Hand-over after the visit to a toy company that sells small flying sets.

They want a foldable mini quadcopter with a camera that streams to a phone over Wi-Fi, for beginners flying indoors in dry rooms. It travels inside its own remote control, which is already tooled.

**Volume and cost.** 200,000 a year. The aircraft should cost no more than 7 dollars to make. They assemble by hand at benches with soldering irons and screwdrivers, and want to keep it so.

**Size and mass.** Folded, it must lie in the remote's bay, 60 x 60 mm and 30 mm deep. Flying mass under 30 g.

**Power.** 3.7 V nominal, 8.5 W on average, 0.11 h of flight per charge. The set's USB lead is fixed: it holds the charger (4.2 V, 0.45 A) and ends in a two-pin plug of 1.25 mm pitch.

**Handling.**
- A child opens and folds it without tools. It must stay open in flight and folded in the bay, and give way in a crash before it breaks.
- It takes a hard landing on one foot, 10 N as a short knock, and a finger pushing with 10 N on the end of an opened arm.
- It must not scratch a table.
- Spare propellers come in the set, and the owner fits them by hand.

**Flying.** It holds its height with the stick released. From below, the pilot can tell front from rear in a dim room.

**Looks.** The top matches the remote's metallic grey.

---

**1. What the bay and the loads ask for**

The bay gives 60 x 60 x 30 mm. Four rotors lying side by side in it could measure 30 mm at most. For a given weight, ideal hover power falls as rotor diameter rises, so the fold has to buy larger rotors.

A 10 N knock on a foot, 14.7 mm from its pivot, tips the arm with 147 N·mm. A finger pushing 10 N sideways at the motor gives the same moment in the plane of the swing.

**2. All four arms fold the same way round**

The pivots stand on a 32 mm square. Each arm is 14.7 mm long and swings 110° about a vertical axis. Open, it points along the diagonal; folded, its motor rests near the middle of one side.

Folding in mirrored pairs loses: two motor pods would come to 5.4 mm between centres, and each is 7.4 mm across.

The propellers are 41 mm. Open, neighbouring discs stay 52.8 - 41 = 11.8 mm apart. Folded, the blades lie along the body's sides and miss each other by about 1.8 mm, so there is little room for a larger rotor. Folded size is 52.4 x 52.4 x 29 mm.

**3. Brushed motors, straight on the propeller**

Each rotor has a 6 x 15 mm coreless motor with a 0.8 mm shaft. Brushless motors would need 12 leads and 24 driver transistors, against 8 leads and 4 transistors. The cost aim decides for brushed.

- At 33,000 rpm a rotor needs about 0.5 N·mm and lifts an estimated 12 g. The motor gives that at 0.8 A.
- Four lift 48 g against 29 g of aircraft, 1.7 times its weight.
- Thrust goes with speed squared, so it hovers near 25,700 rpm: 12 x (25.7/33)² = 7.3 g each.

The can goes in from below against a collar, so thrust presses it home. Four crush ribs stop it turning. A cup closes the pod underneath.

**4. One post is pivot, spacer and screw boss**

The upper shell carries four hollow posts, 4.3 mm across. The arm's eye turns on the post with 0.05 mm clearance a side. A 1.4 x 5 mm screw from below clamps the lower shell against the post's end and leaves the eye free. Separate pivot pins would add four pieces and still leave the shells to be screwed together.

The bore guides over 5.1 mm, so the landing moment becomes a pair of forces of 147 / 5.1 = 29 N on the post. The post's end stands 0.7 mm deep in a socket of the lower shell, and a 2.5 mm rib ties each socket to the belly. One socket is close and round, and the one across from it is a slot. The other two have 0.2 mm play a side, which takes up the scatter of two mouldings.

**5. A moulded finger makes the click**

The edges of the opening in each boss are the stops. A finger of the upper shell rubs on a track round the eye and drops over a crest at each end, onto a ramp that presses the arm to its stop. A steel spring and ball per arm would add eight pieces.

- The finger is 6.1 mm long and about 1 mm thick, roughly 5 N/mm (3EI/L³, E = 2,200 MPa, I about 0.15 mm⁴, 5.7 mm to the track).
- Bent 0.15 to 0.33 mm, it presses with 0.75 to 1.65 N. On 45° flanks with friction 0.3, at 4.2 mm from the axis, that gives about 6 to 13 N·mm.
- The rotor's drag twists the arm with 0.5 N·mm, 1.2 at peak, so the arm stays open in flight. A knock in the folding direction swings it in; one from the other side is borne by the stop.
- Outward bending at the waist reaches 1.65 N x 3.6 mm / 0.22 mm³ = 27 MPa, and the sideways push of 13 / 4.2 = 3.1 N adds about 9 at one corner; ABS yields near 42.

**6. The motor leads pass through the pivot**

Two 0.5 mm leads rise in a duct beside the motor, run inside the beam, and pass round the post in a hollow under the eye. A fork in the upper shell holds them. A loop under the flight board takes up the swing. The leads are soldered to flat pads, since plugs would add cost and height.

**7. Cell below, boards above**

A 320 mAh pouch cell, 27 x 20 x 9 mm with its protection board, lies in the belly under a 25 x 26 mm flight board. At 7 mm it would hold 250 mAh, which 8.5 W drain in 0.109 h with nothing kept back. Feet 5 mm tall hold the deep belly 2.9 mm off the table. Side by side, cell and board would take at least 45 mm, and folded pods leave 37 mm between them.

- Two 2 mm foam pads, squeezed into 1.45 mm, stick the cell to the board and press it to the belly's floor. A polyester film lies between cell and joints.
- The camera's Wi-Fi board plugs in above. Its chip heats a soft pad of 0.0022 / (3 x 0.000036) = 20 K/W, so 0.6 W costs 12 K.
- Foam over the barometer keeps rotor wash and light off the sensor that holds the height.
- The charger is in the lead, so for charging the board has only the socket, a 0.75 A resettable fuse and an over-voltage switch. The switch stays open if the lead brings more than 4.5 V: the charger's 4.2 V passes, a plain 5 V doesn't. It lets no current back and closes only once the lead's voltage has settled, so the cell can't pull down the voltage before it is judged.
- Lamps of two colours shine down through openings in the lower shell.

**8. Plastics and what their moulds ask**

The shells are ABS: it takes the grey paint and is springy enough for the fingers. Arms, cups and propellers are PA6, which is tough in a crash and runs well on an ABS post. The feet are silicone.

At 200,000 sets a year steel moulds pay. Every plastic moulding is shaped for a straight pull without slides. The shells part at their seam, and their side openings run to it or are reached from the floor. The pod's four windows have sides leaning 3°, where the mould's halves shut on each other.

**Making**
- Injection moulded: upper shell (then sprayed), lower shell, arms, cups, both propellers.
- Rubber moulded: feet.
- Etched and populated: four-layer FR4 flight board.
- Die cut: foam pads, barometer foam, film.
- Bought: motors, cell, camera with Wi-Fi board, switch, sockets, thermal pad, silicone adhesive, screws.

**Assembly, at benches**
1. Press each motor into its arm, lay in the leads, snap on the cup, push in the foot.
2. Lay the upper shell on its back. Glue in the camera, place the Wi-Fi board and stick on its foam.
3. Lower the flight board onto its pins and drive two screws.
4. Drop the arms on their posts. Solder the motor and cell leads and secure them with silicone beads.
5. Stick in the cell, close the lower shell, drive four screws.
6. Press on the propellers until the shaft meets the floor of the bore.

For service, four screws free the lower shell. The cell must be peeled off before a motor lead can be unsoldered.

**Check against the brief**
- Bay: met, 52.4 x 52.4 x 29 mm, once the blades are turned along the sides by hand.
- Mass under 30 g: not shown until a whole aircraft is weighed. The estimate is about 29 g: 28.3 g of pieces, the rest leads, solder and the board's chips.
- 3.7 V, 8.5 W, 0.11 h: not shown. With the usual fifth kept in it, the cell must hold 8.5 x 0.11 / (3.7 x 0.8) = 0.316 Ah, and it holds 0.32 Ah when new and drained slowly. But 8.5 W draw 2.3 A, over 7C, where it gives less: it must be measured at that load, and enlarged if it falls short. As it ages, flights eat into that fifth.
- Charging lead: met in voltage and pitch; wear to be tested. The company must be asked for the plug's make and polarity, and for a tougher plug if wear is too fast. Such small sockets are rated for only some tens of matings, and a plain 5 V lead must never be used. The over-voltage switch is there to shut it out, which is to be tested with the cell flat and full. The lead's 0.45 A is 1.4C, above the usual 1C, so the cell is ordered with a rating of 0.5 A for charging.
- Opened and folded by a child: met by estimate, with at most about 17 / 14.7 = 1.2 N at the motor.
- Stays open and folded: to be tested. Scatter may spread the click from 5 to 17 N·mm, and high friction brings the finger close to yield. ABS also creeps under the standing bend of 0.15 mm, so the click must be measured after storage too.
- Gives way in a crash: missed in part. The arm yields only in its folding direction; a blow from the other side or along the arm goes straight into the boss and post. Each arm must bend under these blows before boss or post breaks, yet bear the 10 N of finger and landing. Crash tests must show it, above all along the arm, where a straight beam hardly bends.
- 10 N landing: missed by estimate. The shells are estimated to yield from about 7 N if the load lasts; a short knock should allow more. This is the weakest spot, the price of 0.9 mm walls. Walls in pull gain strength only in step with their thickness, so by 0.9 x 10 / 7 = 1.29 they must be about 1.3 mm round the pivots, and then be tested. The two posts with play rely on their screws' clamping first, and must be worked out separately. The thicker walls behind the detent fingers would run 0.3 mm into the flight board's corners, so bosses and board have to be laid out together.
- 10 N on an opened arm: sideways, to be tested. The stop, at a lever of about 3.6 mm, takes 147 / 3.6 = 41 N. From below, missed by estimate: the push loads the shells like the landing, but lasts. It needs the same thicker walls.
- No scratches: met while it stands or lands on its feet, where only silicone touches the table. If it tips over, hard plastic touches. The propellers touch first; if a test shows marks, they need a softer plastic, whose grip on the shaft and lift must be tested too.
- Propellers by hand: to be tested. The press fit stretches the bore 0.03 / 0.77 = 3.9%, so grip may fade with refitting. A propeller of the wrong hand pushes down, so propellers and upper shell need matching marks, which the model lacks.
- Height hold, video to the phone and lamps: to be tested.
- Metallic grey: the upper shell is sprayed; its match with the remote is to be tested.
- Bench assembly: met for putting the aircraft together, with soldering, screws, glue and push fits. The flight board has to arrive populated.
- 7 dollars: not costed, which must be done before release. Brushed motors, soldered leads, moulded detents and shared screws serve it.

**What keeps the quadcopter grounded**

The model that follows lacks the thicker walls, arms that bend in a crash, and the marks that match propellers to their places. All three hold up its release, as does the costing, and so does the propellers' plastic if it scratches the table. Walls, arms and any larger cell share the 1 g that the estimate leaves under the mass limit.

design.py (build123d, millimetres) builds the pieces and their assembly, and ends with product, the parts list, where each made piece names the folder of its shop programs. Its other words: bodies: what moves as one, the first standing still; joins: how the copies of a body hold; joints: a tree, each at 0 in the pose drawn; holds_by: the pair that keeps a setting, or hand, or load; flexible: thin and springy; stops: copies that meet at the end of a range; followers: pushed along until they touch; cables: drawn only; order: each copy with the way it comes from, and how far; show: about six seconds of the product at work; in_place: wound, tied or threaded where it sits; limbs: a latch, tab or flap that bends as part of its piece; yearly: how many are made in a year; spec: the ratings, loads, sizes and flows of such a product; drives: what moves each axis; balances: it walks, flies, swims or balances. Part 1 of 2:

FILE: design.py
"""Folding mini quadcopter with Wi-Fi camera, without its remote control. The camera looks along -x; switch and charging socket face +y."""
import functools
import math

from build123d import *


# Layout
PIVOT = 16  # each arm pivot from the centre, in x and in y
ARM = 14.7  # pivot to rotor axis
OPEN, HALF, FOLDED = 45, 90, 155  # angles of the rear right arm from +x: it clicks in at OPEN and FOLDED only, and stands at HALF by friction
CORNERS = (0, 90, 180, 270)  # rear right, front right, front left, rear left
BLADE_ANGLES = (37.5, 53, -8, 66)
SEAM = 12.8  # height at which the two shells meet
WALL = 0.9  # both shells
DRAFT = 1
CORE_DRAFT = 0.6
SHUT_OFF = 3  # where the halves of a mould shut on each other

# Upper shell: corners of the facets, on the half side that runs from +x to the diagonal
APEX = (0, 0, 23.2)
VALLEY = (8.1, 0, 21.2)
RIDGE = (8.5, 8.5, 21.5)
SHOULDER = (11.3, 6.6, 20.7)
RIDGE_END = (12.2, 12.2, 19.2)
FLANK_FOOT = (11.8, 0, 17)
FLANK_END = (15.2, 8.1, 17)
LEDGE_MID, LEDGE_TIP = (13.4, 0, 16.2), (15, 7.5, 16.2)  # the chevron under each flank
LEDGE_DRAFT = 20
BROW_MID, BROW_TIP, BROW_DRAFT = (13.9, 0, 16.2), (15.3, 8, 16.2), 12  # the same at the front
BAND_MID, BAND_END, BAND_TOP = (14.2, 0), (15.8, 7.4), 14.7  # outline at the seam
TAIL_APEX, TAIL_TIP, TAIL_TOP = (10.3, 0), (13.8, 8.4), 19  # the triangular plate at the rear
TAIL_DRAFT = 4
STEP_Y, STEP_TOP = 5.5, 15.9  # a step under each tip of that plate
HOOD_X, HOOD_W, HOOD_TOP = 14.2, 7, 17.5  # over the camera
ARCH_R, ARCH_X = 3.65, 15.3
PORT_Y, PORT_W, PORT_TOP = 14.5, 8.4, 17.7  # hood over the charging socket
PORT_NOTCH_W, PORT_NOTCH_Y = 3, 12.6
WINDOW_W = 4.4  # close round the socket, so that the shell takes a tug at the plug
EDGE_R = 0.25  # on rims, hoods and the plate at the rear

# Pivot bosses
BOSS_R, RIM_R, RIM_TOP = 4.85, 4.2, 19.4
CAP_FLOOR, CAP_UNDER = 18.5, 17.6
CONE_R, CONE_TIP_R, CONE_TIP_H, CONE_TOP, CONE_SIDES = 4.1, 0.95, 0.15, 20.7, 8
FLANGE_R, FLANGE_TOP, FLANGE_BLEND = 6, 13.9, 0.4
BLEND_R, BLEND_FOOT, BLEND_TOP = 6.1, 18.3, 19.35  # where each point of the star runs up into its boss
POCKET_R = 3.95  # round the arm's eye
CAP_ROOT_R, NECK_ROOT_R, FINGER_ROOT_R = WALL / 2, 0.3, 0.35  # where skirt, neck and detent finger meet the cap
POST_D, POST_END, POST_ROOT_R = 4.3, 10, 0.5
NECK_W, NECK_L = 4.4, 5.9  # room for the detent finger, toward the body
GUIDE_T, GUIDE_W, GUIDE_SLOT = WALL, 3.4, 1.2  # a wall shuts that room, and a fork under it holds the motor's leads down
# Half sections of the detent finger, from the pivot: it swells from its waist to its root, which spreads the bending along it, and narrows to a nose with flanks at 45 degrees
FINGER_ROOT = [(5, 0.78), (4.3, 1.48), (3.83, 1.2)]
FINGER_WAIST, FINGER_WAIST_Z = [(4.81, 0.5), (4.36, 1.35), (3.85, 0.5)], 15.5
FINGER_TIP = [(4.78, 0.3), (4.36, 0.68), (3.88, 0.2)]

# Thread-forming screws: diameter, length, head diameter and head height
PIVOT_SCREW, BOARD_SCREW = (1.4, 5, 2.7, 1.15), (1.2, 4, 2.3, 1)
PILOT, CLEARANCE = 0.8, 0.2  # pilot holes are so many diameters wide, the board's holes so much wider than the screw

# Lower shell
TRAY_UNDER = 9.8
TRAY_FLOOR = TRAY_UNDER + WALL
TRAY_HALF, TRAY_SLOPE = 13.7, 34  # the underside's half width, and the slope that rises from it
LUG_R, RIM_UNDER_R = 4.5, 5.4  # the rim's inside is flush with the bare lug's edge
RIM_GAP = 30  # the lug stays bare for so many degrees past the folded arm
SEAT_PLAY, SEAT_FLOAT = 0.02, 0.2  # round the posts: where a socket locates the shells, and where it lets their sizes differ
PIVOT_HOLE_D, HEAD_HOLE_D = PIVOT_SCREW[0] + 2 * SEAT_FLOAT, PIVOT_SCREW[2] + 2 * SEAT_FLOAT  # the screws float as far
COLLAR_D, COLLAR_END_D, COLLAR_END, SCREW_SEAT = 6.4, 4.3, 8, POST_END - WALL  # round each screw head
LUG_RIB_W, LUG_RIB_UNDER = 2.5, 8.6  # ties each collar to the belly's corner against a hard landing
BELLY_L, BELLY_W, BELLY_X = 29.2, 22.5, -0.4
BELLY_UNDER = 0.9
BELLY_R, BELLY_END_R = 3, 2  # along each side of the floor, and round each end
CHEEK_W = 8.6  # round the switch the right side runs straight down, between two windows
LAMP_WINDOW_W, LAMP_WINDOW_Y, LAMP_WINDOW_TOP = 3.7, 11.6, 11.6  # they let light out and air through
LAMP_SLOT_X, LAMP_SLOT_W, LAMP_SLOT_L = 4, 3.4, 1.5  # on the left side: at the front a notch up to the seam, into which the aerial is laid; at the rear a slot in the floor
VENT_L, VENT_W, VENT_PITCH, VENTS = 12, 1, 2.5, 2  # at each end of the belly's floor
VENT_X = 8.5
KNOB_SLOT_W, KNOB_SLOT_Z = 3.4, 11

# Arm
EYE_R, EYE_UNDER, EYE_TOP = 3.8, 10.8, 17.4
EYE_BORE, EYE_HUB_R = POST_D + 0.1, 2.85
EYE_IN_R, EYE_HUB = 3.15, 11.9  # the leads pass round the post in this hollow
LEAD_GAP, LEAD_GAP_TOP = (50, 125, 200), 11.4  # start, middle and end of the gap by which the leads leave the eye at every fold
# The detent finger rubs on a track round the eye, and at each end of the swing drops over a crest onto a ramp that presses the arm to its stop.
TRACK_R, TRACK_FROM, TRACK_UNDER, TRACK_TOP = 3.98, 18, 11.5, 12.3
TRACK_LEAN, TRACK_LEAD_IN = 4, 35  # it leans like the bent finger, which lies flat on it, and a cone above it lifts the finger as the arm goes in
RAMP = [(3.7, -0.14), (4.2, 0.36), (4.17, 0.66)]  # foot and crest, along and across the finger: they bend its tip 0.15 at rest and 0.33 at most
BEAM_W, BEAM_TOP, BEAM_EDGE, ARM_SEAM, ARM_WALL = 5, 16.8, 0.2, 14.1, 0.7
PEG_X, PEG_D, PEG_FOOT_D, PEG_TOP = 7.5, 1, 1.5, 16.7
PEG_WEB, BEAM_POCKET_W = 1.8, 2
POD_R, POD_TOP, POD_HOLE_D = 3.7, 22.6, 3
POD_WINDOW_W, POD_WINDOW_Z = 3, 18.3
BARB_W, BARB_H, BARB_TOP = 2.2, 0.35, 15.85
LOOP_W, LOOP_GAP, LOOP_IN_R, LOOP_R = 5.2, 2.9, 3.8, 4.65  # the cup's catch
LOOP_FOOT, LOOP_BAR, LOOP_TOP, LOOP_LEG_T = 12.7, 16, 17.1, 0.55
LOOP_ROOT = 13.3  # the cup's rim is notched down to here behind each leg, so that the leg bends over a greater length
CUP_CREASE, CUP_UNDER, CUP_END_R, CUP_EDGE = 6.6, 3, 2.85, 0.4
DUCT_W, DUCT_OUT, DUCT_UNDER = 3.3, 5.3, 5.1
FOOT_UNDER, FOOT_D, FOOT_TIP_D, FOOT_EDGE = -2, 3.8, 3.2, 1  # the table lies at FOOT_UNDER, clear of the belly
STEM_D, STEM_HEAD_D, STEM_HEAD_H = 2.4, 3.2, 1  # the foot's stem

# Coreless motor 6 x 15 with a 0.8 shaft
MOTOR_D, MOTOR_L, MOTOR_FACE = 6, 15, 21.9
SHAFT_D, SHAFT_OUT = 0.8, 4.5
NOSE_D, NOSE_H, CAN_WALL = 2.2, 0.5, 0.25
SLEEVE_D, SLEEVE_L, BUSH_D, BUSH_L = 1.9, 10.5, 1.5, 1.5
MAGNET_D, MAGNET_L = 4.3, 9
COIL_D, COIL_WALL, COIL_L = 5.2, 0.3, 10.8
COMMUTATOR_D, END_CAP_T, END_CAP_IN = 1.4, 1, 0.4
POD_BORE, MOTOR_GRIP, GRIP_RIB_R = MOTOR_D + 0.05, 0.1, 0.5  # four crush ribs in the pod's bore stand so much under the can
MOTOR_PLAY = 0.15  # to the cup's shoulder, so that the cup always closes

# Propeller: radius, chord seen from above, and rise from trailing to leading edge
BLADE = [(1, 3.1, 1.8), (3.5, 4.1, 1.8), (6, 5.2, 1.75), (8.5, 6.4, 1.65), (11, 7.2, 1.5), (13.5, 7.35, 1.4), (15.7, 6.95, 1.25),
         (17.5, 6.05, 1.05), (18.9, 4.75, 0.8), (19.8, 3.35, 0.55), (20.3, 2, 0.3), (20.5, 0.9, 0.15)]
BLADE_Z, BLADE_T, BLADE_EDGE, CAMBER = 24.3, 0.65, 0.4, 0.035
ROOT_T = 1.3  # the blade swells into the hub
HUB_D, HUB_UNDER, HUB_TOP, HUB_EDGE = 3.8, 23.1, 27, 0.7
HUB_GRIP = 0.03  # the bore is so much under the shaft

# Flight board and what stands on it
BOARD_L, BOARD_W, BOARD_T, BOARD_Z, BOARD_CORNER = 25, 26, 0.8, 12.5, 3.3
BOARD_TOP = BOARD_Z + BOARD_T
BOARD_NOTCH_W, BOARD_NOTCH_X = 5, -9.9
TONGUE_W, TONGUE_Y = 9.2, 13.6  # carries the charging socket out to its window
MOUNT, MOUNT_D = (8.3, 10.9), 2.9  # beside the cell: two screws on one diagonal, two pins on the other
SCREWS_AT = [(-side * MOUNT[0], side * MOUNT[1]) for side in (1, -1)]
PINS_AT = [(side * MOUNT[0], side * MOUNT[1]) for side in (1, -1)]
PIN_D, PIN_POST_D, PIN_OUT = 1.2, 2, 1.2
MOUNT_HOLE_D, PIN_HOLE_D = BOARD_SCREW[0] + CLEARANCE, PIN_D + 0.1
# The leads are soldered to flat pads on the underside, which lies open until the cell goes on.
QUARTERS = ((1, 1), (-1, 1), (-1, -1), (1, -1))  # in the order of CORNERS
MOTOR_PADS = [(5, 9.4), (6.3, 9.4)]  # plus and minus at the rear right corner; the other corners mirror them
CELL_PADS = [(5, 1.3), (5, -1.3)]  # plus, minus
AERIAL_PAD, WIRE_HOLE_D = (-6.9, -12.15), 0.6  # over the lower shell's notch; the wire is put in from below and soldered on top
LAMP_AT = (5.3, 12.1)
SLACK_AT, SLACK_R = (8, 6.7), 2.3  # the loop in each motor's leads that rolls in and out as the arm swings
MOTOR_BEAD, CELL_BEAD_X, BEAD_L, BEAD_W, BEAD_T = (5.7, 7.75), 0, 3.6, 1.3, 1.35  # silicone beside the joints takes the pull of the leads
BAROMETER_AT = (0.2, 5.1)
SOCKET_W, SOCKET_L, SOCKET_H, SOCKET_Y, SOCKET_PITCH = 4.25, 4.2, 3.4, 13.8, 1.25  # Molex PicoBlade 53261-0271
EARS_W, EAR_L, EAR_H, EAR_SET_BACK = 7.65, 2.8, 1, 0.6  # its two solder ears, which lie behind the shell's wall
SWITCH_L, SWITCH_W, SWITCH_H, SWITCH_Y, SWITCH_TRAVEL = 6.7, 2.7, 1.4, 12.45, 1.5  # MSK-12C02, with four solder tabs and two pegs
SWITCH_PEGS = [(side * 1.5, SWITCH_Y - SWITCH_W / 2) for side in (1, -1)]
SWITCH_PEG_D, SWITCH_PEG_L, SWITCH_HOLE_D = 0.75, 0.5, 0.9
KNOB_W, KNOB_H, KNOB_Y = 1.4, 1.1, SWITCH_Y + 2.5

# Camera and its Wi-Fi board
LENS_Z, LENS_X, LENS_D = 13.3, 15.7, 5.3
LENS_NECK_D, HOLDER_W, HOLDER_L = 4, 4.6, 2.5
GLASS_D = 1.6
WIFI_L, WIFI_W, WIFI_T = 17, 13, 0.6
FLEX_W, FLEX_T = 3.2, 0.15
# The Wi-Fi board plugs into the flight board (four pins at 1.27 mm), and is shut in between it and four posts of the upper shell
HEADER_X, HEADER_PITCH, HEADER_PIN, HEADER_W, HEADER_H, HEADER_SOCKET_H = 6.6, 1.27, 0.4, 2.1, 1, 2
WIFI_UNDER = BOARD_TOP + HEADER_SOCKET_H + HEADER_H + 0.1
WIFI_TOP = WIFI_UNDER + WIFI_T
WIFI_POSTS = [(sx * 7, sy * 5) for sx, sy in QUARTERS]  # every second one has a pin
CHIP_X, CHIP_W, CHIP_H, THERMAL_PAD_T = 0.8, 6, 0.9, 2.5  # a soft pad leads the chip's heat into the flight board's ground plane

# Cell 902025, whose protection board makes it 27 long, and the pads
CELL_L, CELL_W, CELL_T, CELL_BOARD_L, CELL_BOARD_T, CELL_BOARD_Z = 25, 20, 9, 2, 3.6, 4.4
CELL_X, CELL_Z = BELLY_X + CELL_BOARD_L / 2, BELLY_UNDER + WALL
FILM_L, FILM_W, FILM_T = 22, 19.2, 0.25
TAPE_L, TAPE_W, TAPE_T, TAPE_Y = 7, 4.5, 2, 4.9  # two pads stick the cell to the flight board and, squeezed by a quarter, press it to the belly's floor
FOAM_W, FOAM_T, PAD_CORNER = 3.5, 2.5, 1  # the foam hangs from the Wi-Fi board and is squeezed over the barometer

UP = (Align.CENTER, Align.CENTER, Align.MIN)
DOWN = (Align.CENTER, Align.CENTER, Align.MAX)
PIVOTS = [Rot(0, 0, a) * Pos(PIVOT, PIVOT) for a in CORNERS]
DETENT = 225  # from the rear right pivot toward the middle of the body
INWARD = [pivot * Rot(0, 0, DETENT) for pivot in PIVOTS]


def lean(height, draft=DRAFT):
    return height * math.tan(math.radians(draft))


def polar(radius, angle):
    return Vector(radius, 0).rotate(Axis.Z, angle)


def level(z):
    return Plane.XY.offset(z)


def facet(a, b, c):
    """The plane through three corners, facing up."""
    normal = (Vector(b) - Vector(a)).cross(Vector(c) - Vector(a))
    return Plane(a, z_dir=normal if normal.Z > 0 else -normal)


def side_wall(a, b, z, draft=DRAFT):
    """The drafted plane through a and b at height z, facing to the right of the way from a to b."""
    out = Vector(b[1] - a[1], a[0] - b[0]).normalized()
    return Plane((a[0], a[1], z), z_dir=out + Vector(0, 0, lean(1, draft)))


def faceted(planes, inset=0):
    """One side of the body, from the seam up to the planes; with an inset, the room under them."""
    with BuildPart() as side:
        with BuildSketch(level(SEAM - inset)):
            Polygon((0, 0), (2 * PIVOT, 0), (PIVOT, PIVOT), align=None)
        extrude(amount=APEX[2])
        for plane in planes:
            split(bisect_by=plane.offset(-inset), keep=Keep.BOTTOM)
        mirror(about=Plane.XZ)
    return side.part


def seam_outline():
    half = [BAND_MID, BAND_END, (BAND_END[0], BAND_END[0]), BAND_END[::-1]]
    with BuildSketch() as outline:
        Polygon(*[Vector(p).rotate(Axis.Z, a) for a in CORNERS for p in half], align=None)
    return outline.sketch


def arm_sweep():
    """What the arm's beam passes over, about its pivot; the two straight sides are its stops."""
    half, swing, reach = BEAM_W / 2 + 0.02, FOLDED - OPEN, 2 * BOSS_R
    with BuildSketch() as sweep_area:
        Polygon(polar(-half / math.sin(math.radians(swing / 2)), OPEN + swing / 2), polar(half, OPEN - 90) + polar(reach, OPEN),
                polar(1.5 * reach, OPEN + swing / 2), polar(half, FOLDED + 90) + polar(reach, FOLDED), align=None)
    return sweep_area.sketch


def turned(profile, at=(0, 0)):
    """A body of revolution about a vertical axis, from (radius, height) corners."""
    with BuildPart() as body:
        with BuildSketch(Plane.XZ):
            Polygon(*profile, align=None)
        revolve(axis=Axis.Z)
    return Pos(*at) * body.part


def pilot_hole(d, depth):
    r = PILOT * d / 2 + lean(1.5 * d, CORE_DRAFT)
    return turned([(0, 0), (d / 2 + 0.05, 0), (r, 0.25), (r - lean(depth, CORE_DRAFT), depth), (0, depth)])


def lens_seat():
    """Room for the lens head and its neck, open toward the seam."""
    with BuildPart() as seat:
        for x, length, d in ((-LENS_X - 1, LENS_X + 1 - BAND_MID[0], LENS_D + 0.2), (-LENS_X, LENS_X - BAND_MID[0] + 2 * WALL, LENS_NECK_D + 0.1)):
            with BuildSketch(Plane.YZ.offset(x)):
                with Locations((0, LENS_Z)):
                    Circle(d / 2)
                    Rectangle(d, d, align=(Align.CENTER, Align.MAX))
            extrude(amount=length)
    return seat.part


STAR = [facet(APEX, VALLEY, RIDGE), facet(RIDGE, SHOULDER, RIDGE_END), facet(VALLEY, SHOULDER, FLANK_FOOT),
        side_wall(FLANK_FOOT, FLANK_END, FLANK_FOOT[2]), side_wall(FLANK_END, (FLANK_END[0], PIVOT), FLANK_END[2], 4)]
BAND = [side_wall(BAND_MID, BAND_END, SEAM), side_wall(BAND_END, (BAND_END[0], PIVOT), SEAM)]
LEDGE = [level(LEDGE_MID[2]), side_wall(LEDGE_MID, LEDGE_TIP, LEDGE_MID[2], LEDGE_DRAFT), *BAND]
BROW = [level(BROW_MID[2]), side_wall(BROW_MID, BROW_TIP, BROW_MID[2], BROW_DRAFT), *BAND]
STEP = [level(STEP_TOP), side_wall((0, STEP_Y), (PIVOT, STEP_Y), STEP_TOP), *BAND]
TAIL = [level(TAIL_TOP), side_wall((TAIL_TIP[0], 0), TAIL_TIP, TAIL_TOP, TAIL_DRAFT), side_wall(TAIL_TIP, (0, TAIL_TIP[1]), TAIL_TOP, 20), *BAND]


def pivot_boss():
    """Boss with its rim, flange and faceted cone, still solid."""
    with BuildPart() as boss:
        with BuildSketch(Plane.XZ) as profile:
            Polygon((0, SEAM), (FLANGE_R, SEAM), (FLANGE_R - lean(FLANGE_TOP - SEAM), FLANGE_TOP), (BOSS_R + lean(RIM_TOP - FLANGE_TOP, CORE_DRAFT), FLANGE_TOP),
                    (BOSS_R, RIM_TOP), (RIM_R, RIM_TOP), (RIM_R - 0.05, CAP_FLOOR), (0, CAP_FLOOR), align=None)
            fillet(profile.vertices().group_by(Axis.Y)[1].sort_by(Axis.X)[0], FLANGE_BLEND)
        revolve(axis=Axis.Z)
        fillet(boss.edges().group_by(Axis.Z)[-1] + boss.edges().filter_by_position(Axis.Z, FLANGE_TOP - 0.01, FLANGE_TOP + 0.01).filter_by(GeomType.CIRCLE).sort_by(SortBy.RADIUS)[-1:], EDGE_R)
        with BuildSketch(level(CAP_FLOOR)):
            RegularPolygon(CONE_R, CONE_SIDES)
        with BuildSketch(level(CONE_TOP - CONE_TIP_H)):
            RegularPolygon(CONE_TIP_R + 0.05, CONE_SIDES, major_radius=False)
        loft(ruled=True)
        with Locations((0, 0, CONE_TOP)):
            Cylinder(CONE_TIP_R, CONE_TIP_H, align=DOWN)
    return boss.part


def boss_blend():
    """A hollow curve round the rear right boss, between the flanks of the star's point."""
    with BuildPart() as blend:
        with BuildSketch(Plane.XZ.shift_origin((PIVOT, 0, 0))):
            with BuildLine():
                RadiusArc((BOSS_R - 0.3, BLEND_TOP - 0.1), (BLEND_R, BLEND_FOOT), -4)
                Polyline((BLEND_R, BLEND_FOOT), (BLEND_R, CAP_UNDER), (BOSS_R - 0.3, CAP_UNDER), (BOSS_R - 0.3, BLEND_TOP - 0.1))
            make_face()
        revolve(axis=Axis((PIVOT, 0, 0), (0, 0, 1)))
    with BuildPart() as flanks:
        with PolarLocations(0, 2, 0, 180):
            add(faceted([STAR[0], *STAR[2:]]))
        add(Pos(0, PIVOT) * blend.part, mode=Mode.INTERSECT)
    return flanks.part


def soft_top(block):
    """The block, with the edges of its top rounded."""
    with BuildPart() as body:
        add(block)
        fillet(body.edges().group_by(Axis.Z)[-1], EDGE_R)
    return body.part


def under_cap(outline, radius):
    """A room with that outline, from below the seam up to a boss's cap, which it meets with that radius."""
    with BuildPart() as room:
        with BuildSketch(level(SEAM - WALL)):
            add(outline)
        extrude(amount=CAP_UNDER - SEAM + WALL)
        draft(room.faces().filter_by(Plane.XY, reverse=True), level(SEAM - WALL), CORE_DRAFT)
        fillet(room.edges().group_by(Axis.Z)[-1], radius)
    return room.part


def pivot_room():
    """Pocket for the eye, opening for the arm, and the neck that leads into the body."""
    with BuildSketch() as pocket:
        Circle(POCKET_R + lean(CAP_UNDER - SEAM + WALL, CORE_DRAFT))
    with BuildSketch() as neck:
        Rectangle(NECK_L, NECK_W, rotation=DETENT, align=(Align.MIN, Align.CENTER))
    with BuildPart() as room:
        add(under_cap(pocket.sketch, CAP_ROOT_R))
        add(under_cap(arm_sweep(), CAP_ROOT_R))
        add(under_cap(neck.sketch, NECK_ROOT_R))
    return room.part


def detent_finger():
    """A tapered leaf spring that hangs beside the eye."""
    with BuildPart() as finger:
        for z, half in ((CAP_UNDER, FINGER_ROOT), (FINGER_WAIST_Z, FINGER_WAIST), (TRACK_TOP, FINGER_TIP)):
            with BuildSketch(level(z)):
                Polygon(*[(u, -t) for u, t in half], *half[::-1], align=None)
        loft(ruled=True)
        extrude(finger.faces().sort_by(Axis.Z)[0], amount=TRACK_TOP - TRACK_UNDER, taper=CORE_DRAFT)
        with Locations((FINGER_ROOT[1][0], 0, CAP_UNDER)):  # a patch of the cap, into which its root is rounded
            Box(NECK_W, NECK_W + WALL, FINGER_ROOT_R, align=UP)
        fillet(finger.faces().filter_by(Plane.XY).sort_by(Axis.Z)[1].inner_wires()[0].edges(), FINGER_ROOT_R)
    return finger.part


def lead_fork():
    """The motor's two leads are laid into its slot, which the lower shell then closes."""
    end, half = TRAY_FLOOR + 0.1, GUIDE_SLOT / 2
    with BuildPart() as fork:
        with BuildSketch(level(SEAM)):
            with Locations((NECK_L, 0)):
                Rectangle(GUIDE_T, GUIDE_W, align=(Align.MIN, Align.CENTER))
        extrude(amount=end - SEAM, taper=CORE_DRAFT)
        with BuildSketch(Plane.YZ):
            Polygon((-half - 0.15, end), (half + 0.15, end), (half, LEAD_GAP_TOP), (-half, LEAD_GAP_TOP), align=None)
        extrude(amount=2 * NECK_L, mode=Mode.SUBTRACT)
    return fork.part


def camera_pocket():
    """Two cheeks key the camera's square holder, and its top is glued to their shoulders."""
    half, top, mouth = HOLDER_W / 2, LENS_Z + HOLDER_W / 2, BOARD_TOP + 0.2
    with BuildPart() as pocket:
        with BuildSketch(Plane.YZ.offset(-BAND_MID[0])):
            Polygon((half + 0.3, mouth), (half + WALL, mouth), (half + WALL + 0.1, VALLEY[2]), (half - WALL + 0.1, VALLEY[2]), (half - WALL + 0.2, top), (half + 0.01, top),
                    (half + 0.03, mouth + 0.3), align=None)
        extrude(amount=WALL + HOLDER_L - 0.1)
        mirror(about=Plane.XZ)
    return pocket.part


@functools.cache
def upper_skin():
    with BuildPart() as skin:
        with PolarLocations(0, 4):
            add(faceted(STAR))
            add(faceted([level(BAND_TOP), *BAND]))
        with PolarLocations(0, 2, 90):
            add(faceted(LEDGE))
        add(faceted(BROW), rotation=(0, 0, 180))
        # Rear: triangular plate and the steps under it
        add(soft_top(faceted([*TAIL, side_wall(TAIL_TIP, TAIL_APEX, TAIL_TOP, 20)])))
        add(faceted(STEP))
        # Front: hood and arch over the lens
        with BuildSketch(level(SEAM)):
            Rectangle(HOOD_X, HOOD_W, align=(Align.MAX, Align.CENTER))
        add(soft_top(extrude(amount=HOOD_TOP - SEAM, taper=DRAFT, mode=Mode.PRIVATE)))
        with BuildSketch(Plane.YZ.offset(-ARCH_X)):
            with Locations((0, LENS_Z)):
                Circle(ARCH_R)
                Rectangle(2 * ARCH_R, ARCH_R, align=(Align.CENTER, Align.MAX))
            with Locations((0, SEAM)):
                Rectangle(3 * ARCH_R, ARCH_R, align=(Align.CENTER, Align.MAX), mode=Mode.SUBTRACT)
        extrude(amount=ARCH_X - HOOD_X + WALL)
        # Right: hood over the charging socket
        with BuildSketch(level(SEAM)):
            Rectangle(PORT_W, PORT_Y, align=(Align.CENTER, Align.MIN))
        add(soft_top(extrude(amount=PORT_TOP - SEAM, taper=DRAFT, mode=Mode.PRIVATE)))
        with PolarLocations(0, 4):
            add(boss_blend())
        with Locations(*PIVOTS):
            Cylinder(RIM_R + 0.3, APEX[2], align=UP, mode=Mode.SUBTRACT)
            add(pivot_boss())
    return skin.part


@functools.cache
def upper_room():
    """All that the core of the mould takes out of the upper shell."""
    corner = 2 * PIVOT - (BOSS_R + 0.55) * math.sqrt(2)
    short = side_wall((corner, 0), (0, corner), CAP_UNDER).offset(WALL)
    with BuildPart() as room:
        with PolarLocations(0, 4):
            add(faceted([*STAR, short], WALL))
        with PolarLocations(0, 3, 90, 270):
            add(faceted([*LEDGE, short], WALL))
        add(faceted([level(TAIL_TOP - 0.5), *TAIL[1:], short], WALL))
        add(faceted([*STEP, short], WALL))
        with Locations((-BAND_MID[0] + WALL, 0, SEAM - WALL)):  # flat bulkhead behind the lens
            Box(WALL, HOOD_W, HOOD_TOP, align=(Align.MAX, Align.CENTER, Align.MIN), mode=Mode.SUBTRACT)
        with BuildSketch(level(SEAM - WALL)):
            Rectangle(BAND_MID[0] - WALL + 0.02, HOOD_W - 2 * WALL, align=(Align.MAX, Align.CENTER))
        extrude(amount=HOOD_TOP - SEAM, taper=CORE_DRAFT)
        with BuildSketch(level(SEAM - WALL)):
            Rectangle(WINDOW_W + 2 * lean(PORT_TOP - SEAM, CORE_DRAFT), PIVOT, align=(Align.CENTER, Align.MIN))
        extrude(amount=PORT_TOP - SEAM, taper=CORE_DRAFT)
        add(lens_seat())
        with BuildSketch(level(SEAM - WALL)):  # the walls behind the detent fingers
            with Locations(*INWARD):
                Rectangle(NECK_L + GUIDE_T, NECK_W + 2 * GUIDE_T, align=(Align.MIN, Align.CENTER))
        extrude(amount=RIDGE[2] - SEAM, taper=-CORE_DRAFT, mode=Mode.SUBTRACT)
        with Locations(*PIVOTS):
            add(pivot_room())
    return room.part


@functools.cache
def make_upper_shell():
    with BuildPart() as shell:
        add(upper_skin())
        add(upper_room(), mode=Mode.SUBTRACT)
        with Locations((0, PORT_NOTCH_Y, SEAM)):
            Box(PORT_NOTCH_W, PIVOT, PORT_TOP, align=(Align.CENTER, Align.MIN, Align.MIN), mode=Mode.SUBTRACT)
        # Pivot posts, detent fingers and forks for the leads
        with BuildSketch(level(CAP_UNDER)):
            with Locations(*PIVOTS):
                Circle(POST_D / 2)
        extrude(amount=POST_END - CAP_UNDER, taper=CORE_DRAFT)
        chamfer(shell.edges().group_by(Axis.Z)[0], 0.2)
        fillet(shell.edges().filter_by(GeomType.CIRCLE).filter_by(lambda e: abs(e.radius - POST_D / 2) < 0.01 and abs(e.center().Z - CAP_UNDER) < 0.01), POST_ROOT_R)
        with Locations(*INWARD):
            add(detent_finger())
            add(lead_fork())
        # Bosses, posts and pins for both boards, and the camera's pocket
        with BuildPart(mode=Mode.PRIVATE) as hanging:
            for places, d, end in ((SCREWS_AT, MOUNT_D, BOARD_TOP), (PINS_AT, PIN_POST_D, BOARD_TOP), (WIFI_POSTS, PIN_POST_D, WIFI_TOP)):
                with BuildSketch(level(APEX[2])):
                    with Locations(*places):
                        Circle(d / 2 + 0.03)
                extrude(amount=end - APEX[2], taper=CORE_DRAFT)
            add(camera_pocket())
        add(hanging.part & upper_room())
        with Locations(*[(*place, BOARD_TOP) for place in PINS_AT], *[(*place, WIFI_TOP) for place in WIFI_POSTS[::2]]):
            add(turned([(0, 0), (PIN_D / 2, 0), (PIN_D / 2 - 0.02, -BOARD_T), (PIN_D / 2 - 0.2, -BOARD_T - PIN_OUT), (0, -BOARD_T - PIN_OUT)]))
        with Locations(*[p * Pos(0, 0, POST_END) for p in PIVOTS]):
            add(pilot_hole(PIVOT_SCREW[0], CAP_UNDER - POST_END), mode=Mode.SUBTRACT)
        with Locations(*[(*place, BOARD_TOP) for place in SCREWS_AT]):
            add(pilot_hole(BOARD_SCREW[0], BOARD_SCREW[1] + 1), mode=Mode.SUBTRACT)
    with BuildPart() as standing:  # drawn at its height over the table, where the detent fingers are marked out too
        with Locations(STAND):
            add(shell.part)
    return standing.part


def tray(inset=0):
    """The seam's outline carried down, with the slope under it and a cheek at the right side; with an inset, the room inside."""
    under = TRAY_UNDER + inset
    half = TRAY_HALF + lean(inset, TRAY_SLOPE) - inset / math.cos(math.radians(TRAY_SLOPE))
    with BuildPart() as body:
        with BuildSketch(level(under)):
            Rectangle(2 * half, 2 * half)
        extrude(amount=SEAM - TRAY_UNDER, taper=-TRAY_SLOPE)
        with Locations((0, 0, under)):
            Box(CHEEK_W - 2 * inset, PIVOT, SEAM - TRAY_UNDER, align=(Align.CENTER, Align.MIN, Align.MIN))
        with BuildSketch(level(under)):
            add(seam_outline())
            offset(amount=-inset, kind=Kind.INTERSECTION)
        extrude(amount=SEAM - TRAY_UNDER, mode=Mode.INTERSECT)
    return body.part


def belly(inset=0):
    """The cell's box, up to the seam; with an inset, the room inside."""
    with BuildPart() as body:
        with BuildSketch(level(SEAM + inset)):
            with Locations((BELLY_X, 0)):
                Rectangle(BELLY_L - 2 * inset, BELLY_W - 2 * inset)
        extrude(amount=BELLY_UNDER - SEAM, taper=CORE_DRAFT)
        fillet(body.edges().filter_by(Axis.X).group_by(Axis.Z)[0], BELLY_R - inset)
        fillet([edge for end in (0, -1) for edge in body.faces().sort_by(Axis.X)[end].edges().sort_by(Axis.Z)[:-1]], BELLY_END_R - inset)
    return body.part


def lug():
    """Round lug under the eye, with a rim where the arm doesn't pass."""
    with BuildPart() as body:
        with BuildSketch(Plane.XZ) as profile:
            Polygon((0, TRAY_UNDER), (RIM_UNDER_R, TRAY_UNDER), (FLANGE_R, SEAM), (0, SEAM), align=None)
            fillet(profile.vertices().group_by(Axis.Y)[0].sort_by(Axis.X)[-1], 0.5)
        revolve(axis=Axis.Z)
        with BuildSketch(level(TRAY_UNDER)):
            add(arm_sweep())
            add(arm_sweep(), rotation=RIM_GAP)
            Circle(LUG_R, mode=Mode.SUBTRACT)
        extrude(amount=SEAM, mode=Mode.SUBTRACT)
        with Locations((0, 0, TRAY_UNDER)):
            Cone(COLLAR_END_D / 2, COLLAR_D / 2, TRAY_UNDER - COLLAR_END, align=DOWN)
    return body.part


def post_socket(play, slide):
    """Takes the end of a pivot post, with a lead-in; with a slide it is a slot along x."""
    across = POST_D - 2 * lean(CAP_UNDER - POST_END, CORE_DRAFT) + 2 * play
    with BuildPart() as socket:
        with BuildSketch(level(POST_END)):
            if slide:
                SlotOverall(across + 2 * slide, across)
            else:
                Circle(across / 2)
        extrude(amount=TRAY_FLOOR - POST_END - 0.15, taper=-DRAFT)
        extrude(socket.faces().sort_by(Axis.Z)[-1], amount=0.15, taper=-45)
    return socket.part


@functools.cache
def lower_room():
    """All that the core of the mould takes out of the lower shell."""
    with BuildPart() as room:
        add(tray(WALL))
        with BuildSketch(level(TRAY_FLOOR)):
            with Locations(*PIVOTS):
                Circle(LUG_R)
                add(arm_sweep())
        extrude(amount=SEAM - TRAY_UNDER)
        add(belly(WALL))
        with Locations((0, BOARD_W / 2, KNOB_SLOT_Z)):
            Box(KNOB_SLOT_W, PIVOT / 4, SEAM + WALL - KNOB_SLOT_Z, align=(Align.CENTER, Align.MIN, Align.MIN))
        with Locations((0, BOARD_W / 2, BOARD_Z - 0.2)):  # for the board's tongue
            Box(WINDOW_W, PIVOT / 4, 2 * WALL, align=(Align.CENTER, Align.MIN, Align.MIN))
        with BuildSketch(Plane.YZ.offset(-LENS_X)):  # for the lens head
            with Locations((0, LENS_Z)):
                Circle(LENS_D / 2 + 0.1)
        extrude(amount=LENS_X - BOARD_L / 2)
        with BuildSketch(level(TRAY_UNDER)):
            with Locations((-LAMP_SLOT_X, -LAMP_WINDOW_Y)):
                RectangleRounded(LAMP_SLOT_W, BOSS_R, 0.6, align=Align.MAX)
        extrude(amount=SEAM - TRAY_UNDER + WALL, taper=-SHUT_OFF)
        # The rear right socket locates the shells, the slot across from it keeps them from turning, and the other two are wide.
        for inward, play, slide in zip(INWARD, (SEAT_PLAY, SEAT_FLOAT, SEAT_PLAY, SEAT_FLOAT), (0, 0, SEAT_FLOAT, 0)):
            add(inward * post_socket(play, slide))
    return room.part


@functools.cache
def make_lower_shell():
    with BuildPart() as shell:
        add(tray())
        with Locations(*PIVOTS):
            add(lug())
        add(belly())
        with BuildSketch(level(SEAM - WALL)):
            for sx, sy in QUARTERS:
                pivot, corner = Vector(sx * PIVOT, sy * PIVOT), Vector(BELLY_X + sx * (BELLY_L / 2 - BELLY_R), sy * (BELLY_W / 2 - BELLY_R))
                SlotCenterPoint((pivot + corner) / 2, pivot, LUG_RIB_W)
        extrude(amount=LUG_RIB_UNDER - SEAM + WALL, taper=DRAFT)
        add(lower_room(), mode=Mode.SUBTRACT)
        with Locations(*[p * Pos(0, 0, SCREW_SEAT) for p in PIVOTS]):
            Cylinder(HEAD_HOLE_D / 2, SCREW_SEAT, align=DOWN, mode=Mode.SUBTRACT)
            Cylinder(PIVOT_HOLE_D / 2, SEAM, align=UP, mode=Mode.SUBTRACT)
        with BuildSketch(level(TRAY_UNDER)):  # the lamps shine down through these
            with Locations((0, LAMP_WINDOW_Y)):
                with GridLocations(CHEEK_W + LAMP_WINDOW_W, 0, 2, 1):
                    RectangleRounded(LAMP_WINDOW_W + 0.1, BOSS_R, 0.6, align=(Align.CENTER, Align.MIN))
            with Locations((LAMP_SLOT_X, -LAMP_WINDOW_Y)):
                RectangleRounded(LAMP_SLOT_W, LAMP_SLOT_L, 0.6, align=(Align.MIN, Align.MAX))
        extrude(amount=LAMP_WINDOW_TOP - TRAY_UNDER, mode=Mode.SUBTRACT)
        with BuildSketch(level(BELLY_UNDER)):
            with Locations((VENT_X, 0), (-VENT_X, 0)):
                with GridLocations(VENT_PITCH, 0, VENTS, 1):
                    SlotOverall(VENT_L, VENT_W, rotation=90)
        extrude(amount=WALL, mode=Mode.SUBTRACT)
    return shell.part


def detent_track():
    open_end, folded_end = ([Vector(u, side * v).rotate(Axis.Z, DETENT - angle) for u, v in RAMP] + [polar(TRACK_R, DETENT - angle + side * TRACK_FROM)]
                            for side, angle in ((-1, OPEN), (1, FOLDED)))
    with BuildSketch() as outline:
        with BuildLine():
            Polyline(*open_end[::-1], (0, 0), *folded_end)
            RadiusArc(open_end[-1], folded_end[-1], TRACK_R)
        make_face()
        fillet(outline.vertices().filter_by(lambda corner: Vector(corner).length > TRACK_R + 0.1), 0.1)
    crest, top = RAMP[1][0], ARM_SEAM
    with BuildPart() as track:
        for z in (TRACK_UNDER, top):
            with BuildSketch(level(z)):
                add(outline.sketch)
                scale(by=1 - lean(z - TRACK_UNDER, TRACK_LEAN) / TRACK_R, about=(0, 0, 0))
        loft(ruled=True)
        add(turned([(0, TRACK_UNDER), (crest + lean(TRACK_TOP - TRACK_UNDER, TRACK_LEAD_IN), TRACK_UNDER), (crest - lean(top - TRACK_TOP, TRACK_LEAD_IN), top), (0, top)]), mode=Mode.INTERSECT)
    return track.part


@functools.cache
def make_arm():
    """Eye, top of the beam and top of the motor pod. The pivot is the z axis, and the arm points along +x."""
    pod_top_r = POD_R - lean(POD_TOP - ARM_SEAM, CORE_DRAFT)
    bore_r = POD_BORE / 2
    with BuildPart() as arm:
        with BuildSketch(Plane.XZ):
            Polygon((0, EYE_UNDER), (EYE_R - lean(TRACK_UNDER - EYE_UNDER), EYE_UNDER), (EYE_R, TRACK_UNDER), (EYE_R - lean(EYE_TOP - TRACK_UNDER, CORE_DRAFT), EYE_TOP - 0.2),
                    (EYE_R - 0.25, EYE_TOP), (0, EYE_TOP), align=None)
        revolve(axis=Axis.Z)
        add(detent_track())
        with BuildSketch(level(ARM_SEAM)):
            Rectangle(ARM, BEAM_W, align=(Align.MIN, Align.CENTER))
        extrude(amount=BEAM_TOP - ARM_SEAM, taper=DRAFT)
        fillet(arm.edges().filter_by(Axis.X).filter_by_position(Axis.Z, BEAM_TOP - 0.01, BEAM_TOP + 0.01), BEAM_EDGE)
        add(turned([(0, ARM_SEAM), (POD_R, ARM_SEAM), (pod_top_r, POD_TOP - 0.6), (pod_top_r - 0.6, POD_TOP), (0, POD_TOP)], (ARM, 0)))
        add(pod_barb())
        # Motor bore, and four windows that leave a collar on four posts
        add(turned([(0, ARM_SEAM), (bore_r + 0.15, ARM_SEAM), (bore_r, ARM_SEAM + 0.4), (bore_r, MOTOR_FACE), (POD_HOLE_D / 2, MOTOR_FACE), (POD_HOLE_D / 2, POD_TOP), (0, POD_TOP)], (ARM, 0)), mode=Mode.SUBTRACT)
        add(pod_windows(), mode=Mode.SUBTRACT)
        with Locations((ARM, 0)):
            with PolarLocations((MOTOR_D - MOTOR_GRIP) / 2 + GRIP_RIB_R, 4):
                add(grip_rib())
        # Bearing bore, room for the leads and their two ways out
        add(turned([(0, EYE_UNDER), (EYE_IN_R, EYE_UNDER), (EYE_IN_R - lean(EYE_HUB - EYE_UNDER), EYE_HUB), (0, EYE_HUB)]), mode=Mode.SUBTRACT)
        add(eye_bore(), mode=Mode.SUBTRACT)
        with BuildSketch(level(EYE_UNDER)):
            Rectangle(2 * EYE_R, BEAM_W - 2 * ARM_WALL, align=(Align.MIN, Align.CENTER))
            Circle(EYE_HUB_R - 0.05, mode=Mode.SUBTRACT)
        extrude(amount=ARM_SEAM - EYE_UNDER, taper=DRAFT, mode=Mode.SUBTRACT)
        with BuildSketch(level(EYE_UNDER)):
            Polygon((0, 0), *[polar(2 * EYE_R, a) for a in LEAD_GAP], align=None)
        extrude(amount=LEAD_GAP_TOP - EYE_UNDER, mode=Mode.SUBTRACT)
        # Two pockets under the beam, and between them the hole for the cup's peg
        with BuildSketch(level(ARM_SEAM)):
            for x0, x1 in ((EYE_R, PEG_X - PEG_WEB / 2), (PEG_X + PEG_WEB / 2, ARM - POD_R)):
                with Locations(((x0 + x1) / 2, 0)):
                    Rectangle(x1 - x0, BEAM_POCKET_W)
        extrude(amount=BEAM_TOP - ARM_WALL - ARM_SEAM, taper=DRAFT, mode=Mode.SUBTRACT)
        add(turned([(0, ARM_SEAM), (PEG_D / 2 + 0.2, ARM_SEAM), (PEG_D / 2, ARM_SEAM + 0.3), (PEG_D / 2, BEAM_TOP - 0.15), (PEG_FOOT_D / 2, BEAM_TOP), (0, BEAM_TOP)], (PEG_X, 0)), mode=Mode.SUBTRACT)
    return arm.part


def eye_bore():
    """Tapered like the post, with a lead-in at the top."""
    top, foot = EYE_BORE / 2 - lean(CAP_UNDER - EYE_TOP + 0.4, CORE_DRAFT), EYE_BORE / 2 - lean(CAP_UNDER - EYE_HUB, CORE_DRAFT)
    return turned([(0, EYE_HUB), (foot, EYE_HUB), (top, EYE_TOP - 0.4), (top + 0.3, EYE_TOP), (0, EYE_TOP)])


def pod_barb():
    """Catch for the cup's loop, curved like its bar."""
    with BuildPart() as barb:
        add(turned([(POD_R - 0.4, ARM_SEAM), (POD_R - 0.1, ARM_SEAM), (POD_R + BARB_H, BARB_TOP - 0.3), (POD_R + BARB_H, BARB_TOP), (POD_R - 0.4, BARB_TOP)], (ARM, 0)))
        with Locations((ARM, 0, ARM_SEAM)):
            Box(2 * POD_R, BARB_W, POD_TOP, align=(Align.MIN, Align.CENTER, Align.MIN), mode=Mode.INTERSECT)
    return barb.part


def grip_rib():
    """Half round, with a lead-in at its foot."""
    with BuildPart() as rib:
        add(turned([(0, ARM_SEAM + 0.5), (GRIP_RIB_R - 0.15, ARM_SEAM + 0.5), (GRIP_RIB_R, ARM_SEAM + 1.3), (GRIP_RIB_R, MOTOR_FACE), (0, MOTOR_FACE)]))
        split(bisect_by=Plane.YZ, keep=Keep.BOTTOM)
    return rib.part


def pod_windows():
    """Their sides and their backs lean, since the mould's halves shut on each other there."""
    collar_r = MOTOR_D / 2 - lean(POD_TOP - POD_WINDOW_Z, SHUT_OFF)
    with BuildPart() as windows:
        for angle in (45, 135):
            with BuildSketch(Plane((ARM, 0, POD_WINDOW_Z), x_dir=polar(1, angle + 90), z_dir=polar(1, angle))) as window:
                Trapezoid(POD_WINDOW_W + 2 * lean(2 * POD_R, SHUT_OFF), 2 * POD_R, 90 - SHUT_OFF, rotation=180, align=(Align.CENTER, Align.MAX))
                fillet(window.vertices().group_by(Axis.Y)[0], 0.6)
            extrude(amount=POD_R + 1, both=True)
        add(turned([(0, POD_WINDOW_Z), (MOTOR_D / 2, POD_WINDOW_Z), (collar_r, POD_TOP - 0.3), (collar_r - 0.3, POD_TOP), (0, POD_TOP)], (ARM, 0)), mode=Mode.SUBTRACT)
    return windows.part


@functools.cache
def cup_room():
    """Motor bore with its shoulder, the duct and the channel for the leads, and the notches behind the loop's legs."""
    bore_r, motor_end = MOTOR_D / 2 + 0.03, MOTOR_FACE - MOTOR_L - MOTOR_PLAY
    floor = CUP_UNDER + ARM_WALL
    with BuildPart() as room:
        add(turned([(0, floor), (CUP_END_R - ARM_WALL, floor), (bore_r - 0.35, motor_end), (bore_r, motor_end), (bore_r + lean(ARM_SEAM - motor_end, CORE_DRAFT), ARM_SEAM), (0, ARM_SEAM)], (ARM, 0)))
        with BuildSketch(level(ARM_SEAM)):
            Rectangle(ARM, BEAM_W - 2 * ARM_WALL, align=(Align.MIN, Align.CENTER))
        extrude(amount=EYE_UNDER + ARM_WALL - ARM_SEAM, taper=DRAFT)
        with BuildSketch(level(ARM_SEAM)):
            with Locations((ARM, 0)):
                Rectangle(DUCT_OUT - ARM_WALL + 0.05, DUCT_W - 2 * ARM_WALL + 0.1, align=(Align.MAX, Align.CENTER))
        extrude(amount=DUCT_UNDER + ARM_WALL - ARM_SEAM, taper=CORE_DRAFT)
        with BuildSketch(level(LOOP_ROOT)):
            with Locations((ARM, 0)):
                Circle(LOOP_IN_R)
                Rectangle(LOOP_R, LOOP_W + 0.2, align=(Align.MIN, Align.CENTER), mode=Mode.INTERSECT)
                Rectangle(2 * LOOP_R, LOOP_GAP - 0.2, mode=Mode.SUBTRACT)
        extrude(amount=ARM_SEAM - LOOP_ROOT)
    return room.part

@functools.cache
def make_motor_cup():
    """Lower half of beam and pod: it closes the way of the leads and keeps the motor in. Its inner end lies over the lower shell's lug."""
    crease_r = POD_R - lean(ARM_SEAM - CUP_CREASE, CORE_DRAFT)
    with BuildPart() as cup:
        with BuildSketch(Plane.XZ.shift_origin((ARM, 0, 0))) as profile:
            Polygon((0, CUP_UNDER), (CUP_END_R, CUP_UNDER), (crease_r, CUP_CREASE), (POD_R, ARM_SEAM), (0, ARM_SEAM), align=None)
            fillet(profile.vertices().group_by(Axis.Y)[0].sort_by(Axis.X)[-1], CUP_EDGE)
        revolve(axis=Axis((ARM, 0, 0), (0, 0, 1)))
        with BuildSketch(level(ARM_SEAM)):
            Rectangle(ARM, BEAM_W, align=(Align.MIN, Align.CENTER))
        extrude(amount=EYE_UNDER - ARM_SEAM, taper=DRAFT)
        with BuildSketch(level(EYE_UNDER + ARM_WALL)):
            with Locations((ARM, 0)):
                Rectangle(DUCT_OUT, DUCT_W, align=(Align.MAX, Align.CENTER))
        extrude(amount=DUCT_UNDER - EYE_UNDER - ARM_WALL, taper=CORE_DRAFT)
        fillet(cup.edges().filter_by(Axis.Y).group_by(Axis.Z)[0].sort_by(Axis.X)[0], ARM_WALL)
        with Locations((0, 0, ARM_SEAM)):
            Cone(EYE_R + 0.08, EYE_R + 0.03, ARM_SEAM - EYE_UNDER, align=DOWN, mode=Mode.SUBTRACT)
        add(cup_loop())
        add(cup_room(), mode=Mode.SUBTRACT)
        peg_r = PEG_D / 2 + 0.025
        add(turned([(0, EYE_UNDER), (PEG_FOOT_D / 2, EYE_UNDER), (PEG_FOOT_D / 2 - 0.05, ARM_SEAM), (peg_r, ARM_SEAM), (peg_r, PEG_TOP - 0.3), (peg_r - 0.1, PEG_TOP), (0, PEG_TOP)], (PEG_X, 0)))
        with Locations((ARM, 0, CUP_UNDER)):
            Cylinder(STEM_D / 2, ARM_WALL, align=UP, mode=Mode.SUBTRACT)
    return cup.part


def cup_loop():
    """Two thin legs and a stiff bar that snap over the arm's barb."""
    leg_r = LOOP_IN_R + LOOP_LEG_T
    with BuildPart() as loop:
        add(turned([(POD_R - 0.3, LOOP_FOOT), (leg_r - 0.3, LOOP_FOOT), (leg_r, LOOP_ROOT), (leg_r, LOOP_BAR), (LOOP_R, LOOP_BAR), (LOOP_R - 0.02, LOOP_TOP - 0.2),
                    (LOOP_R - 0.22, LOOP_TOP), (LOOP_IN_R + 0.2, LOOP_TOP), (LOOP_IN_R, LOOP_TOP - 0.4), (LOOP_IN_R, ARM_SEAM), (POD_R - 0.3, ARM_SEAM)], (ARM, 0)))
        with BuildSketch(Plane.YZ.offset(ARM)) as front:
            with Locations((0, LOOP_FOOT)):
                Rectangle(LOOP_W, LOOP_TOP - LOOP_FOOT, align=(Align.CENTER, Align.MIN))
                fillet(front.vertices().group_by(Axis.Y)[-1], 0.6)
                Rectangle(LOOP_GAP, LOOP_BAR - LOOP_FOOT, align=(Align.CENTER, Align.MIN), mode=Mode.SUBTRACT)
        extrude(amount=LOOP_R + 1, mode=Mode.INTERSECT)
    return loop.part


def make_foot():
    neck_top = CUP_UNDER + ARM_WALL
    with BuildPart() as foot:
        with BuildSketch(Plane.XZ) as profile:
            Polygon((0, FOOT_UNDER), (FOOT_TIP_D / 2, FOOT_UNDER), (FOOT_D / 2, CUP_UNDER), (STEM_D / 2, CUP_UNDER), (STEM_D / 2, neck_top), (STEM_HEAD_D / 2, neck_top),
                    (STEM_D / 2 - 0.2, neck_top + STEM_HEAD_H), (0, neck_top + STEM_HEAD_H), align=None)
            fillet(profile.vertices().group_by(Axis.Y)[0].sort_by(Axis.X)[-1], FOOT_EDGE)
        revolve(axis=Axis.Z)
    return foot.part


def blade_line(chord, rise, edge=0.0, middle=0.0):
    """Trailing edge, middle and leading edge of a section's camber line, lifted by edge and middle."""
    return [(-chord / 2, BLADE_Z - rise / 2 + edge), (0, BLADE_Z + CAMBER * chord + middle), (chord / 2, BLADE_Z + rise / 2 + edge)]


@functools.cache
def make_propeller_a():
    """Turns anticlockwise, seen from above."""
    with BuildPart() as blade:
        for radius, chord, rise in BLADE:
            thick = ROOT_T if radius < HUB_D / 2 else BLADE_EDGE + (BLADE_T - BLADE_EDGE) * min(chord / BLADE[0][1], 1)
            upper, lower = (blade_line(chord, rise, way * BLADE_EDGE / 2, way * thick / 2) for way in (1, -1))
            with BuildSketch(Plane.YZ.offset(radius)):
                with BuildLine():
                    ThreePointArc(*lower)
                    Line(lower[2], upper[2])
                    ThreePointArc(*upper[::-1])
                    Line(upper[0], lower[0])
                make_face()
        loft()
    with BuildPart() as propeller:
        with Locations((0, 0, HUB_UNDER)):
            Cylinder(HUB_D / 2, HUB_TOP - HUB_UNDER, align=UP)
        fillet(propeller.edges().group_by(Axis.Z)[-1], HUB_EDGE)
        with PolarLocations(0, 2):
            add(blade.part)
        bore_r = (SHAFT_D - HUB_GRIP) / 2  # pressed on until the shaft meets the floor of the bore
        add(turned([(0, HUB_UNDER), (bore_r + 0.2, HUB_UNDER), (bore_r, HUB_UNDER + 0.3), (bore_r, MOTOR_FACE + SHAFT_OUT), (0, MOTOR_FACE + SHAFT_OUT)]), mode=Mode.SUBTRACT)
    return propeller.part


def make_propeller_b():
    """Turns clockwise, seen from above."""
    with BuildPart() as propeller:
        add(mirror(make_propeller_a(), about=Plane.XZ, mode=Mode.PRIVATE))
    return propeller.part


def board_outline():
    with BuildSketch() as outline:
        Rectangle(BOARD_L, BOARD_W)
        chamfer(outline.vertices(), BOARD_CORNER)
        Rectangle(TONGUE_W, TONGUE_Y, align=(Align.CENTER, Align.MIN))
        fillet(outline.vertices().group_by(Axis.Y)[-2].sort_by(Axis.X)[1:3], 0.5)
        with Locations((BOARD_NOTCH_X, 0)):  # room for the camera
            RectangleRounded(BOARD_L, BOARD_NOTCH_W, 0.8, align=(Align.MAX, Align.CENTER), mode=Mode.SUBTRACT)
    return outline.sketch


def make_flight_board():
    with BuildPart() as board:
        extrude(board_outline(), amount=BOARD_T)
        for places, d in ((SCREWS_AT, MOUNT_HOLE_D), (PINS_AT, PIN_HOLE_D), (SWITCH_PEGS, SWITCH_HOLE_D), ([AERIAL_PAD], WIRE_HOLE_D)):
            with Locations(*places):
                Hole(d / 2)
    return board.part


def make_foam_tape():
    with BuildPart() as tape:
        with BuildSketch():
            RectangleRounded(TAPE_L, TAPE_W, PAD_CORNER)
        extrude(amount=TAPE_T)
    return tape.part


def make_insulating_film():
    with BuildPart() as film:
        with BuildSketch():
            RectangleRounded(FILM_L, FILM_W, PAD_CORNER)
        extrude(amount=FILM_T)
    return film.part


def make_barometer_foam():
    with BuildPart() as foam:
        with BuildSketch():
            RectangleRounded(FOAM_W, FOAM_W, PAD_CORNER)
        extrude(amount=FOAM_T)
    return foam.part


# Bought parts

def make_motor_can():
    """Steel can with the sleeve that carries magnet and bushes. Its front face lies on z = 0."""
    r = MOTOR_D / 2
    with BuildPart() as can:
        with BuildSketch(Plane.XZ) as profile:
            Polygon((r - CAN_WALL, -MOTOR_L), (r, -MOTOR_L), (r, 0), (NOSE_D / 2, 0), (NOSE_D / 2, NOSE_H), (BUSH_D / 2, NOSE_H), (BUSH_D / 2, -SLEEVE_L),
                    (SLEEVE_D / 2, -SLEEVE_L), (SLEEVE_D / 2, -CAN_WALL), (r - CAN_WALL, -CAN_WALL), align=None)
            fillet(profile.vertices().group_by(Axis.X)[-1].sort_by(Axis.Y)[-1], 0.4)
        revolve(axis=Axis.Z)
    return can.part


def make_motor_magnet():
    with BuildPart() as magnet:
        with BuildSketch(level(-SLEEVE_L)):
            Circle(MAGNET_D / 2)
            Circle(SLEEVE_D / 2, mode=Mode.SUBTRACT)
        extrude(amount=MAGNET_L)
    return magnet.part


def make_motor_bush():
    with BuildPart() as bush:
        Cylinder(BUSH_D / 2, BUSH_L, align=UP)
        Hole(SHAFT_D / 2 + 0.02)
    return bush.part


def make_motor_end_cap():
    """Plastic cap with its two brushes."""
    with BuildPart() as cap:
        with Locations((0, 0, END_CAP_IN - MOTOR_L)):
            Cylinder(MOTOR_D / 2 - CAN_WALL, END_CAP_T, align=UP)
        with Locations((0, 0, END_CAP_IN + END_CAP_T - MOTOR_L)):
            with PolarLocations(COMMUTATOR_D / 2 + 0.03, 2):
                Box(0.15, COIL_D / 2, END_CAP_T, align=(Align.MIN, Align.CENTER, Align.MIN))
    return cap.part


def make_motor_shaft():
    with BuildPart() as shaft:
        with Locations((0, 0, SHAFT_OUT)):
            Cylinder(SHAFT_D / 2, SHAFT_OUT + MOTOR_L - END_CAP_IN - END_CAP_T - 0.03, align=DOWN)
        chamfer(shaft.edges().group_by(Axis.Z)[-1], 0.1)
    return shaft.part


def make_motor_winding():
    """Cup winding with its hub and commutator."""
    r, hub, end = COIL_D / 2, -SLEEVE_L - 0.1, END_CAP_IN + END_CAP_T + 0.2 - MOTOR_L
    with BuildPart() as winding:
        with BuildSketch(Plane.XZ):
            Polygon((SHAFT_D / 2, end), (COMMUTATOR_D / 2, end), (COMMUTATOR_D / 2, hub - 1), (r, hub - 1), (r, hub - 1 + COIL_L), (r - COIL_WALL, hub - 1 + COIL_L),
                    (r - COIL_WALL, hub), (SHAFT_D / 2, hub), align=None)
        revolve(axis=Axis.Z)
    return winding.part


def pan_head_screw(d, length, head_d, head_h):
    with BuildPart() as screw:
        with BuildSketch(Plane.XZ) as profile:
            Polygon((0, -length), (0.1 * d, -length), (d / 2, 0.8 * d - length), (d / 2, 0), (head_d / 2, 0), (head_d / 2, head_h), (0, head_h), align=None)
            fillet(profile.vertices().group_by(Axis.X)[-1].sort_by(Axis.Y)[-1], 0.45 * head_h)
        revolve(axis=Axis.Z)
        with BuildSketch(level(head_h)):
            Rectangle(d, d / 4)
            Rectangle(d / 4, d)
        extrude(amount=-head_h / 2, mode=Mode.SUBTRACT)
    return screw.part


def make_pivot_screw():
    return pan_head_screw(*PIVOT_SCREW)


def make_board_screw():
    return pan_head_screw(*BOARD_SCREW)


def make_cell():
    with BuildPart() as cell:
        Box(CELL_L, CELL_W, CELL_T, align=UP)
        fillet(cell.edges().filter_by(Axis.X), 0.3 * CELL_T)
        fillet([edge for end in (0, -1) for edge in cell.faces().sort_by(Axis.X)[end].edges()], 1.5)
    return cell.part


def make_cell_protection():
    with BuildPart() as protection:
        with Locations((-CELL_L / 2, 0, CELL_BOARD_Z)):
            Box(CELL_BOARD_L, CELL_W - 2, CELL_BOARD_T, align=(Align.MAX, Align.CENTER, Align.MIN))
        fillet(protection.faces().sort_by(Axis.X)[0].edges(), 0.5)
    return protection.part


HOLDER_X = -BAND_MID[0] + WALL + 0.05
FLEX_PLUG_X, FLEX_PLUG_H = -WIFI_L / 2 + 1, 1
HEADER_PINS = [(HEADER_X, (1.5 - k) * HEADER_PITCH) for k in range(4)]


def make_camera():
    with BuildPart() as camera:
        with BuildSketch(Plane.YZ.offset(-LENS_X)):
            with Locations((0, LENS_Z)):
                Circle(LENS_D / 2)
        extrude(amount=LENS_X - BAND_MID[0] - 0.05)
        chamfer(camera.edges().group_by(Axis.X)[0], 0.25)
        with Locations(Plane.YZ.offset(-LENS_X).shift_origin((-LENS_X, 0, LENS_Z))):
            Cylinder(LENS_NECK_D / 2, LENS_X + HOLDER_X, align=UP)
            with PolarLocations(LENS_D / 2, 4, 45):  # notches for the focusing key
                Box(0.7, 0.7, 0.4, align=UP, mode=Mode.SUBTRACT)
            Cone(GLASS_D / 2 + 0.3, GLASS_D / 2, 0.2, align=UP, mode=Mode.SUBTRACT)
            Cylinder(GLASS_D / 2, 0.8, align=UP, mode=Mode.SUBTRACT)
        with Locations((HOLDER_X, 0, LENS_Z)):
            Box(HOLDER_L, HOLDER_W, HOLDER_W, align=(Align.MIN, Align.CENTER, Align.CENTER))
    return camera.part
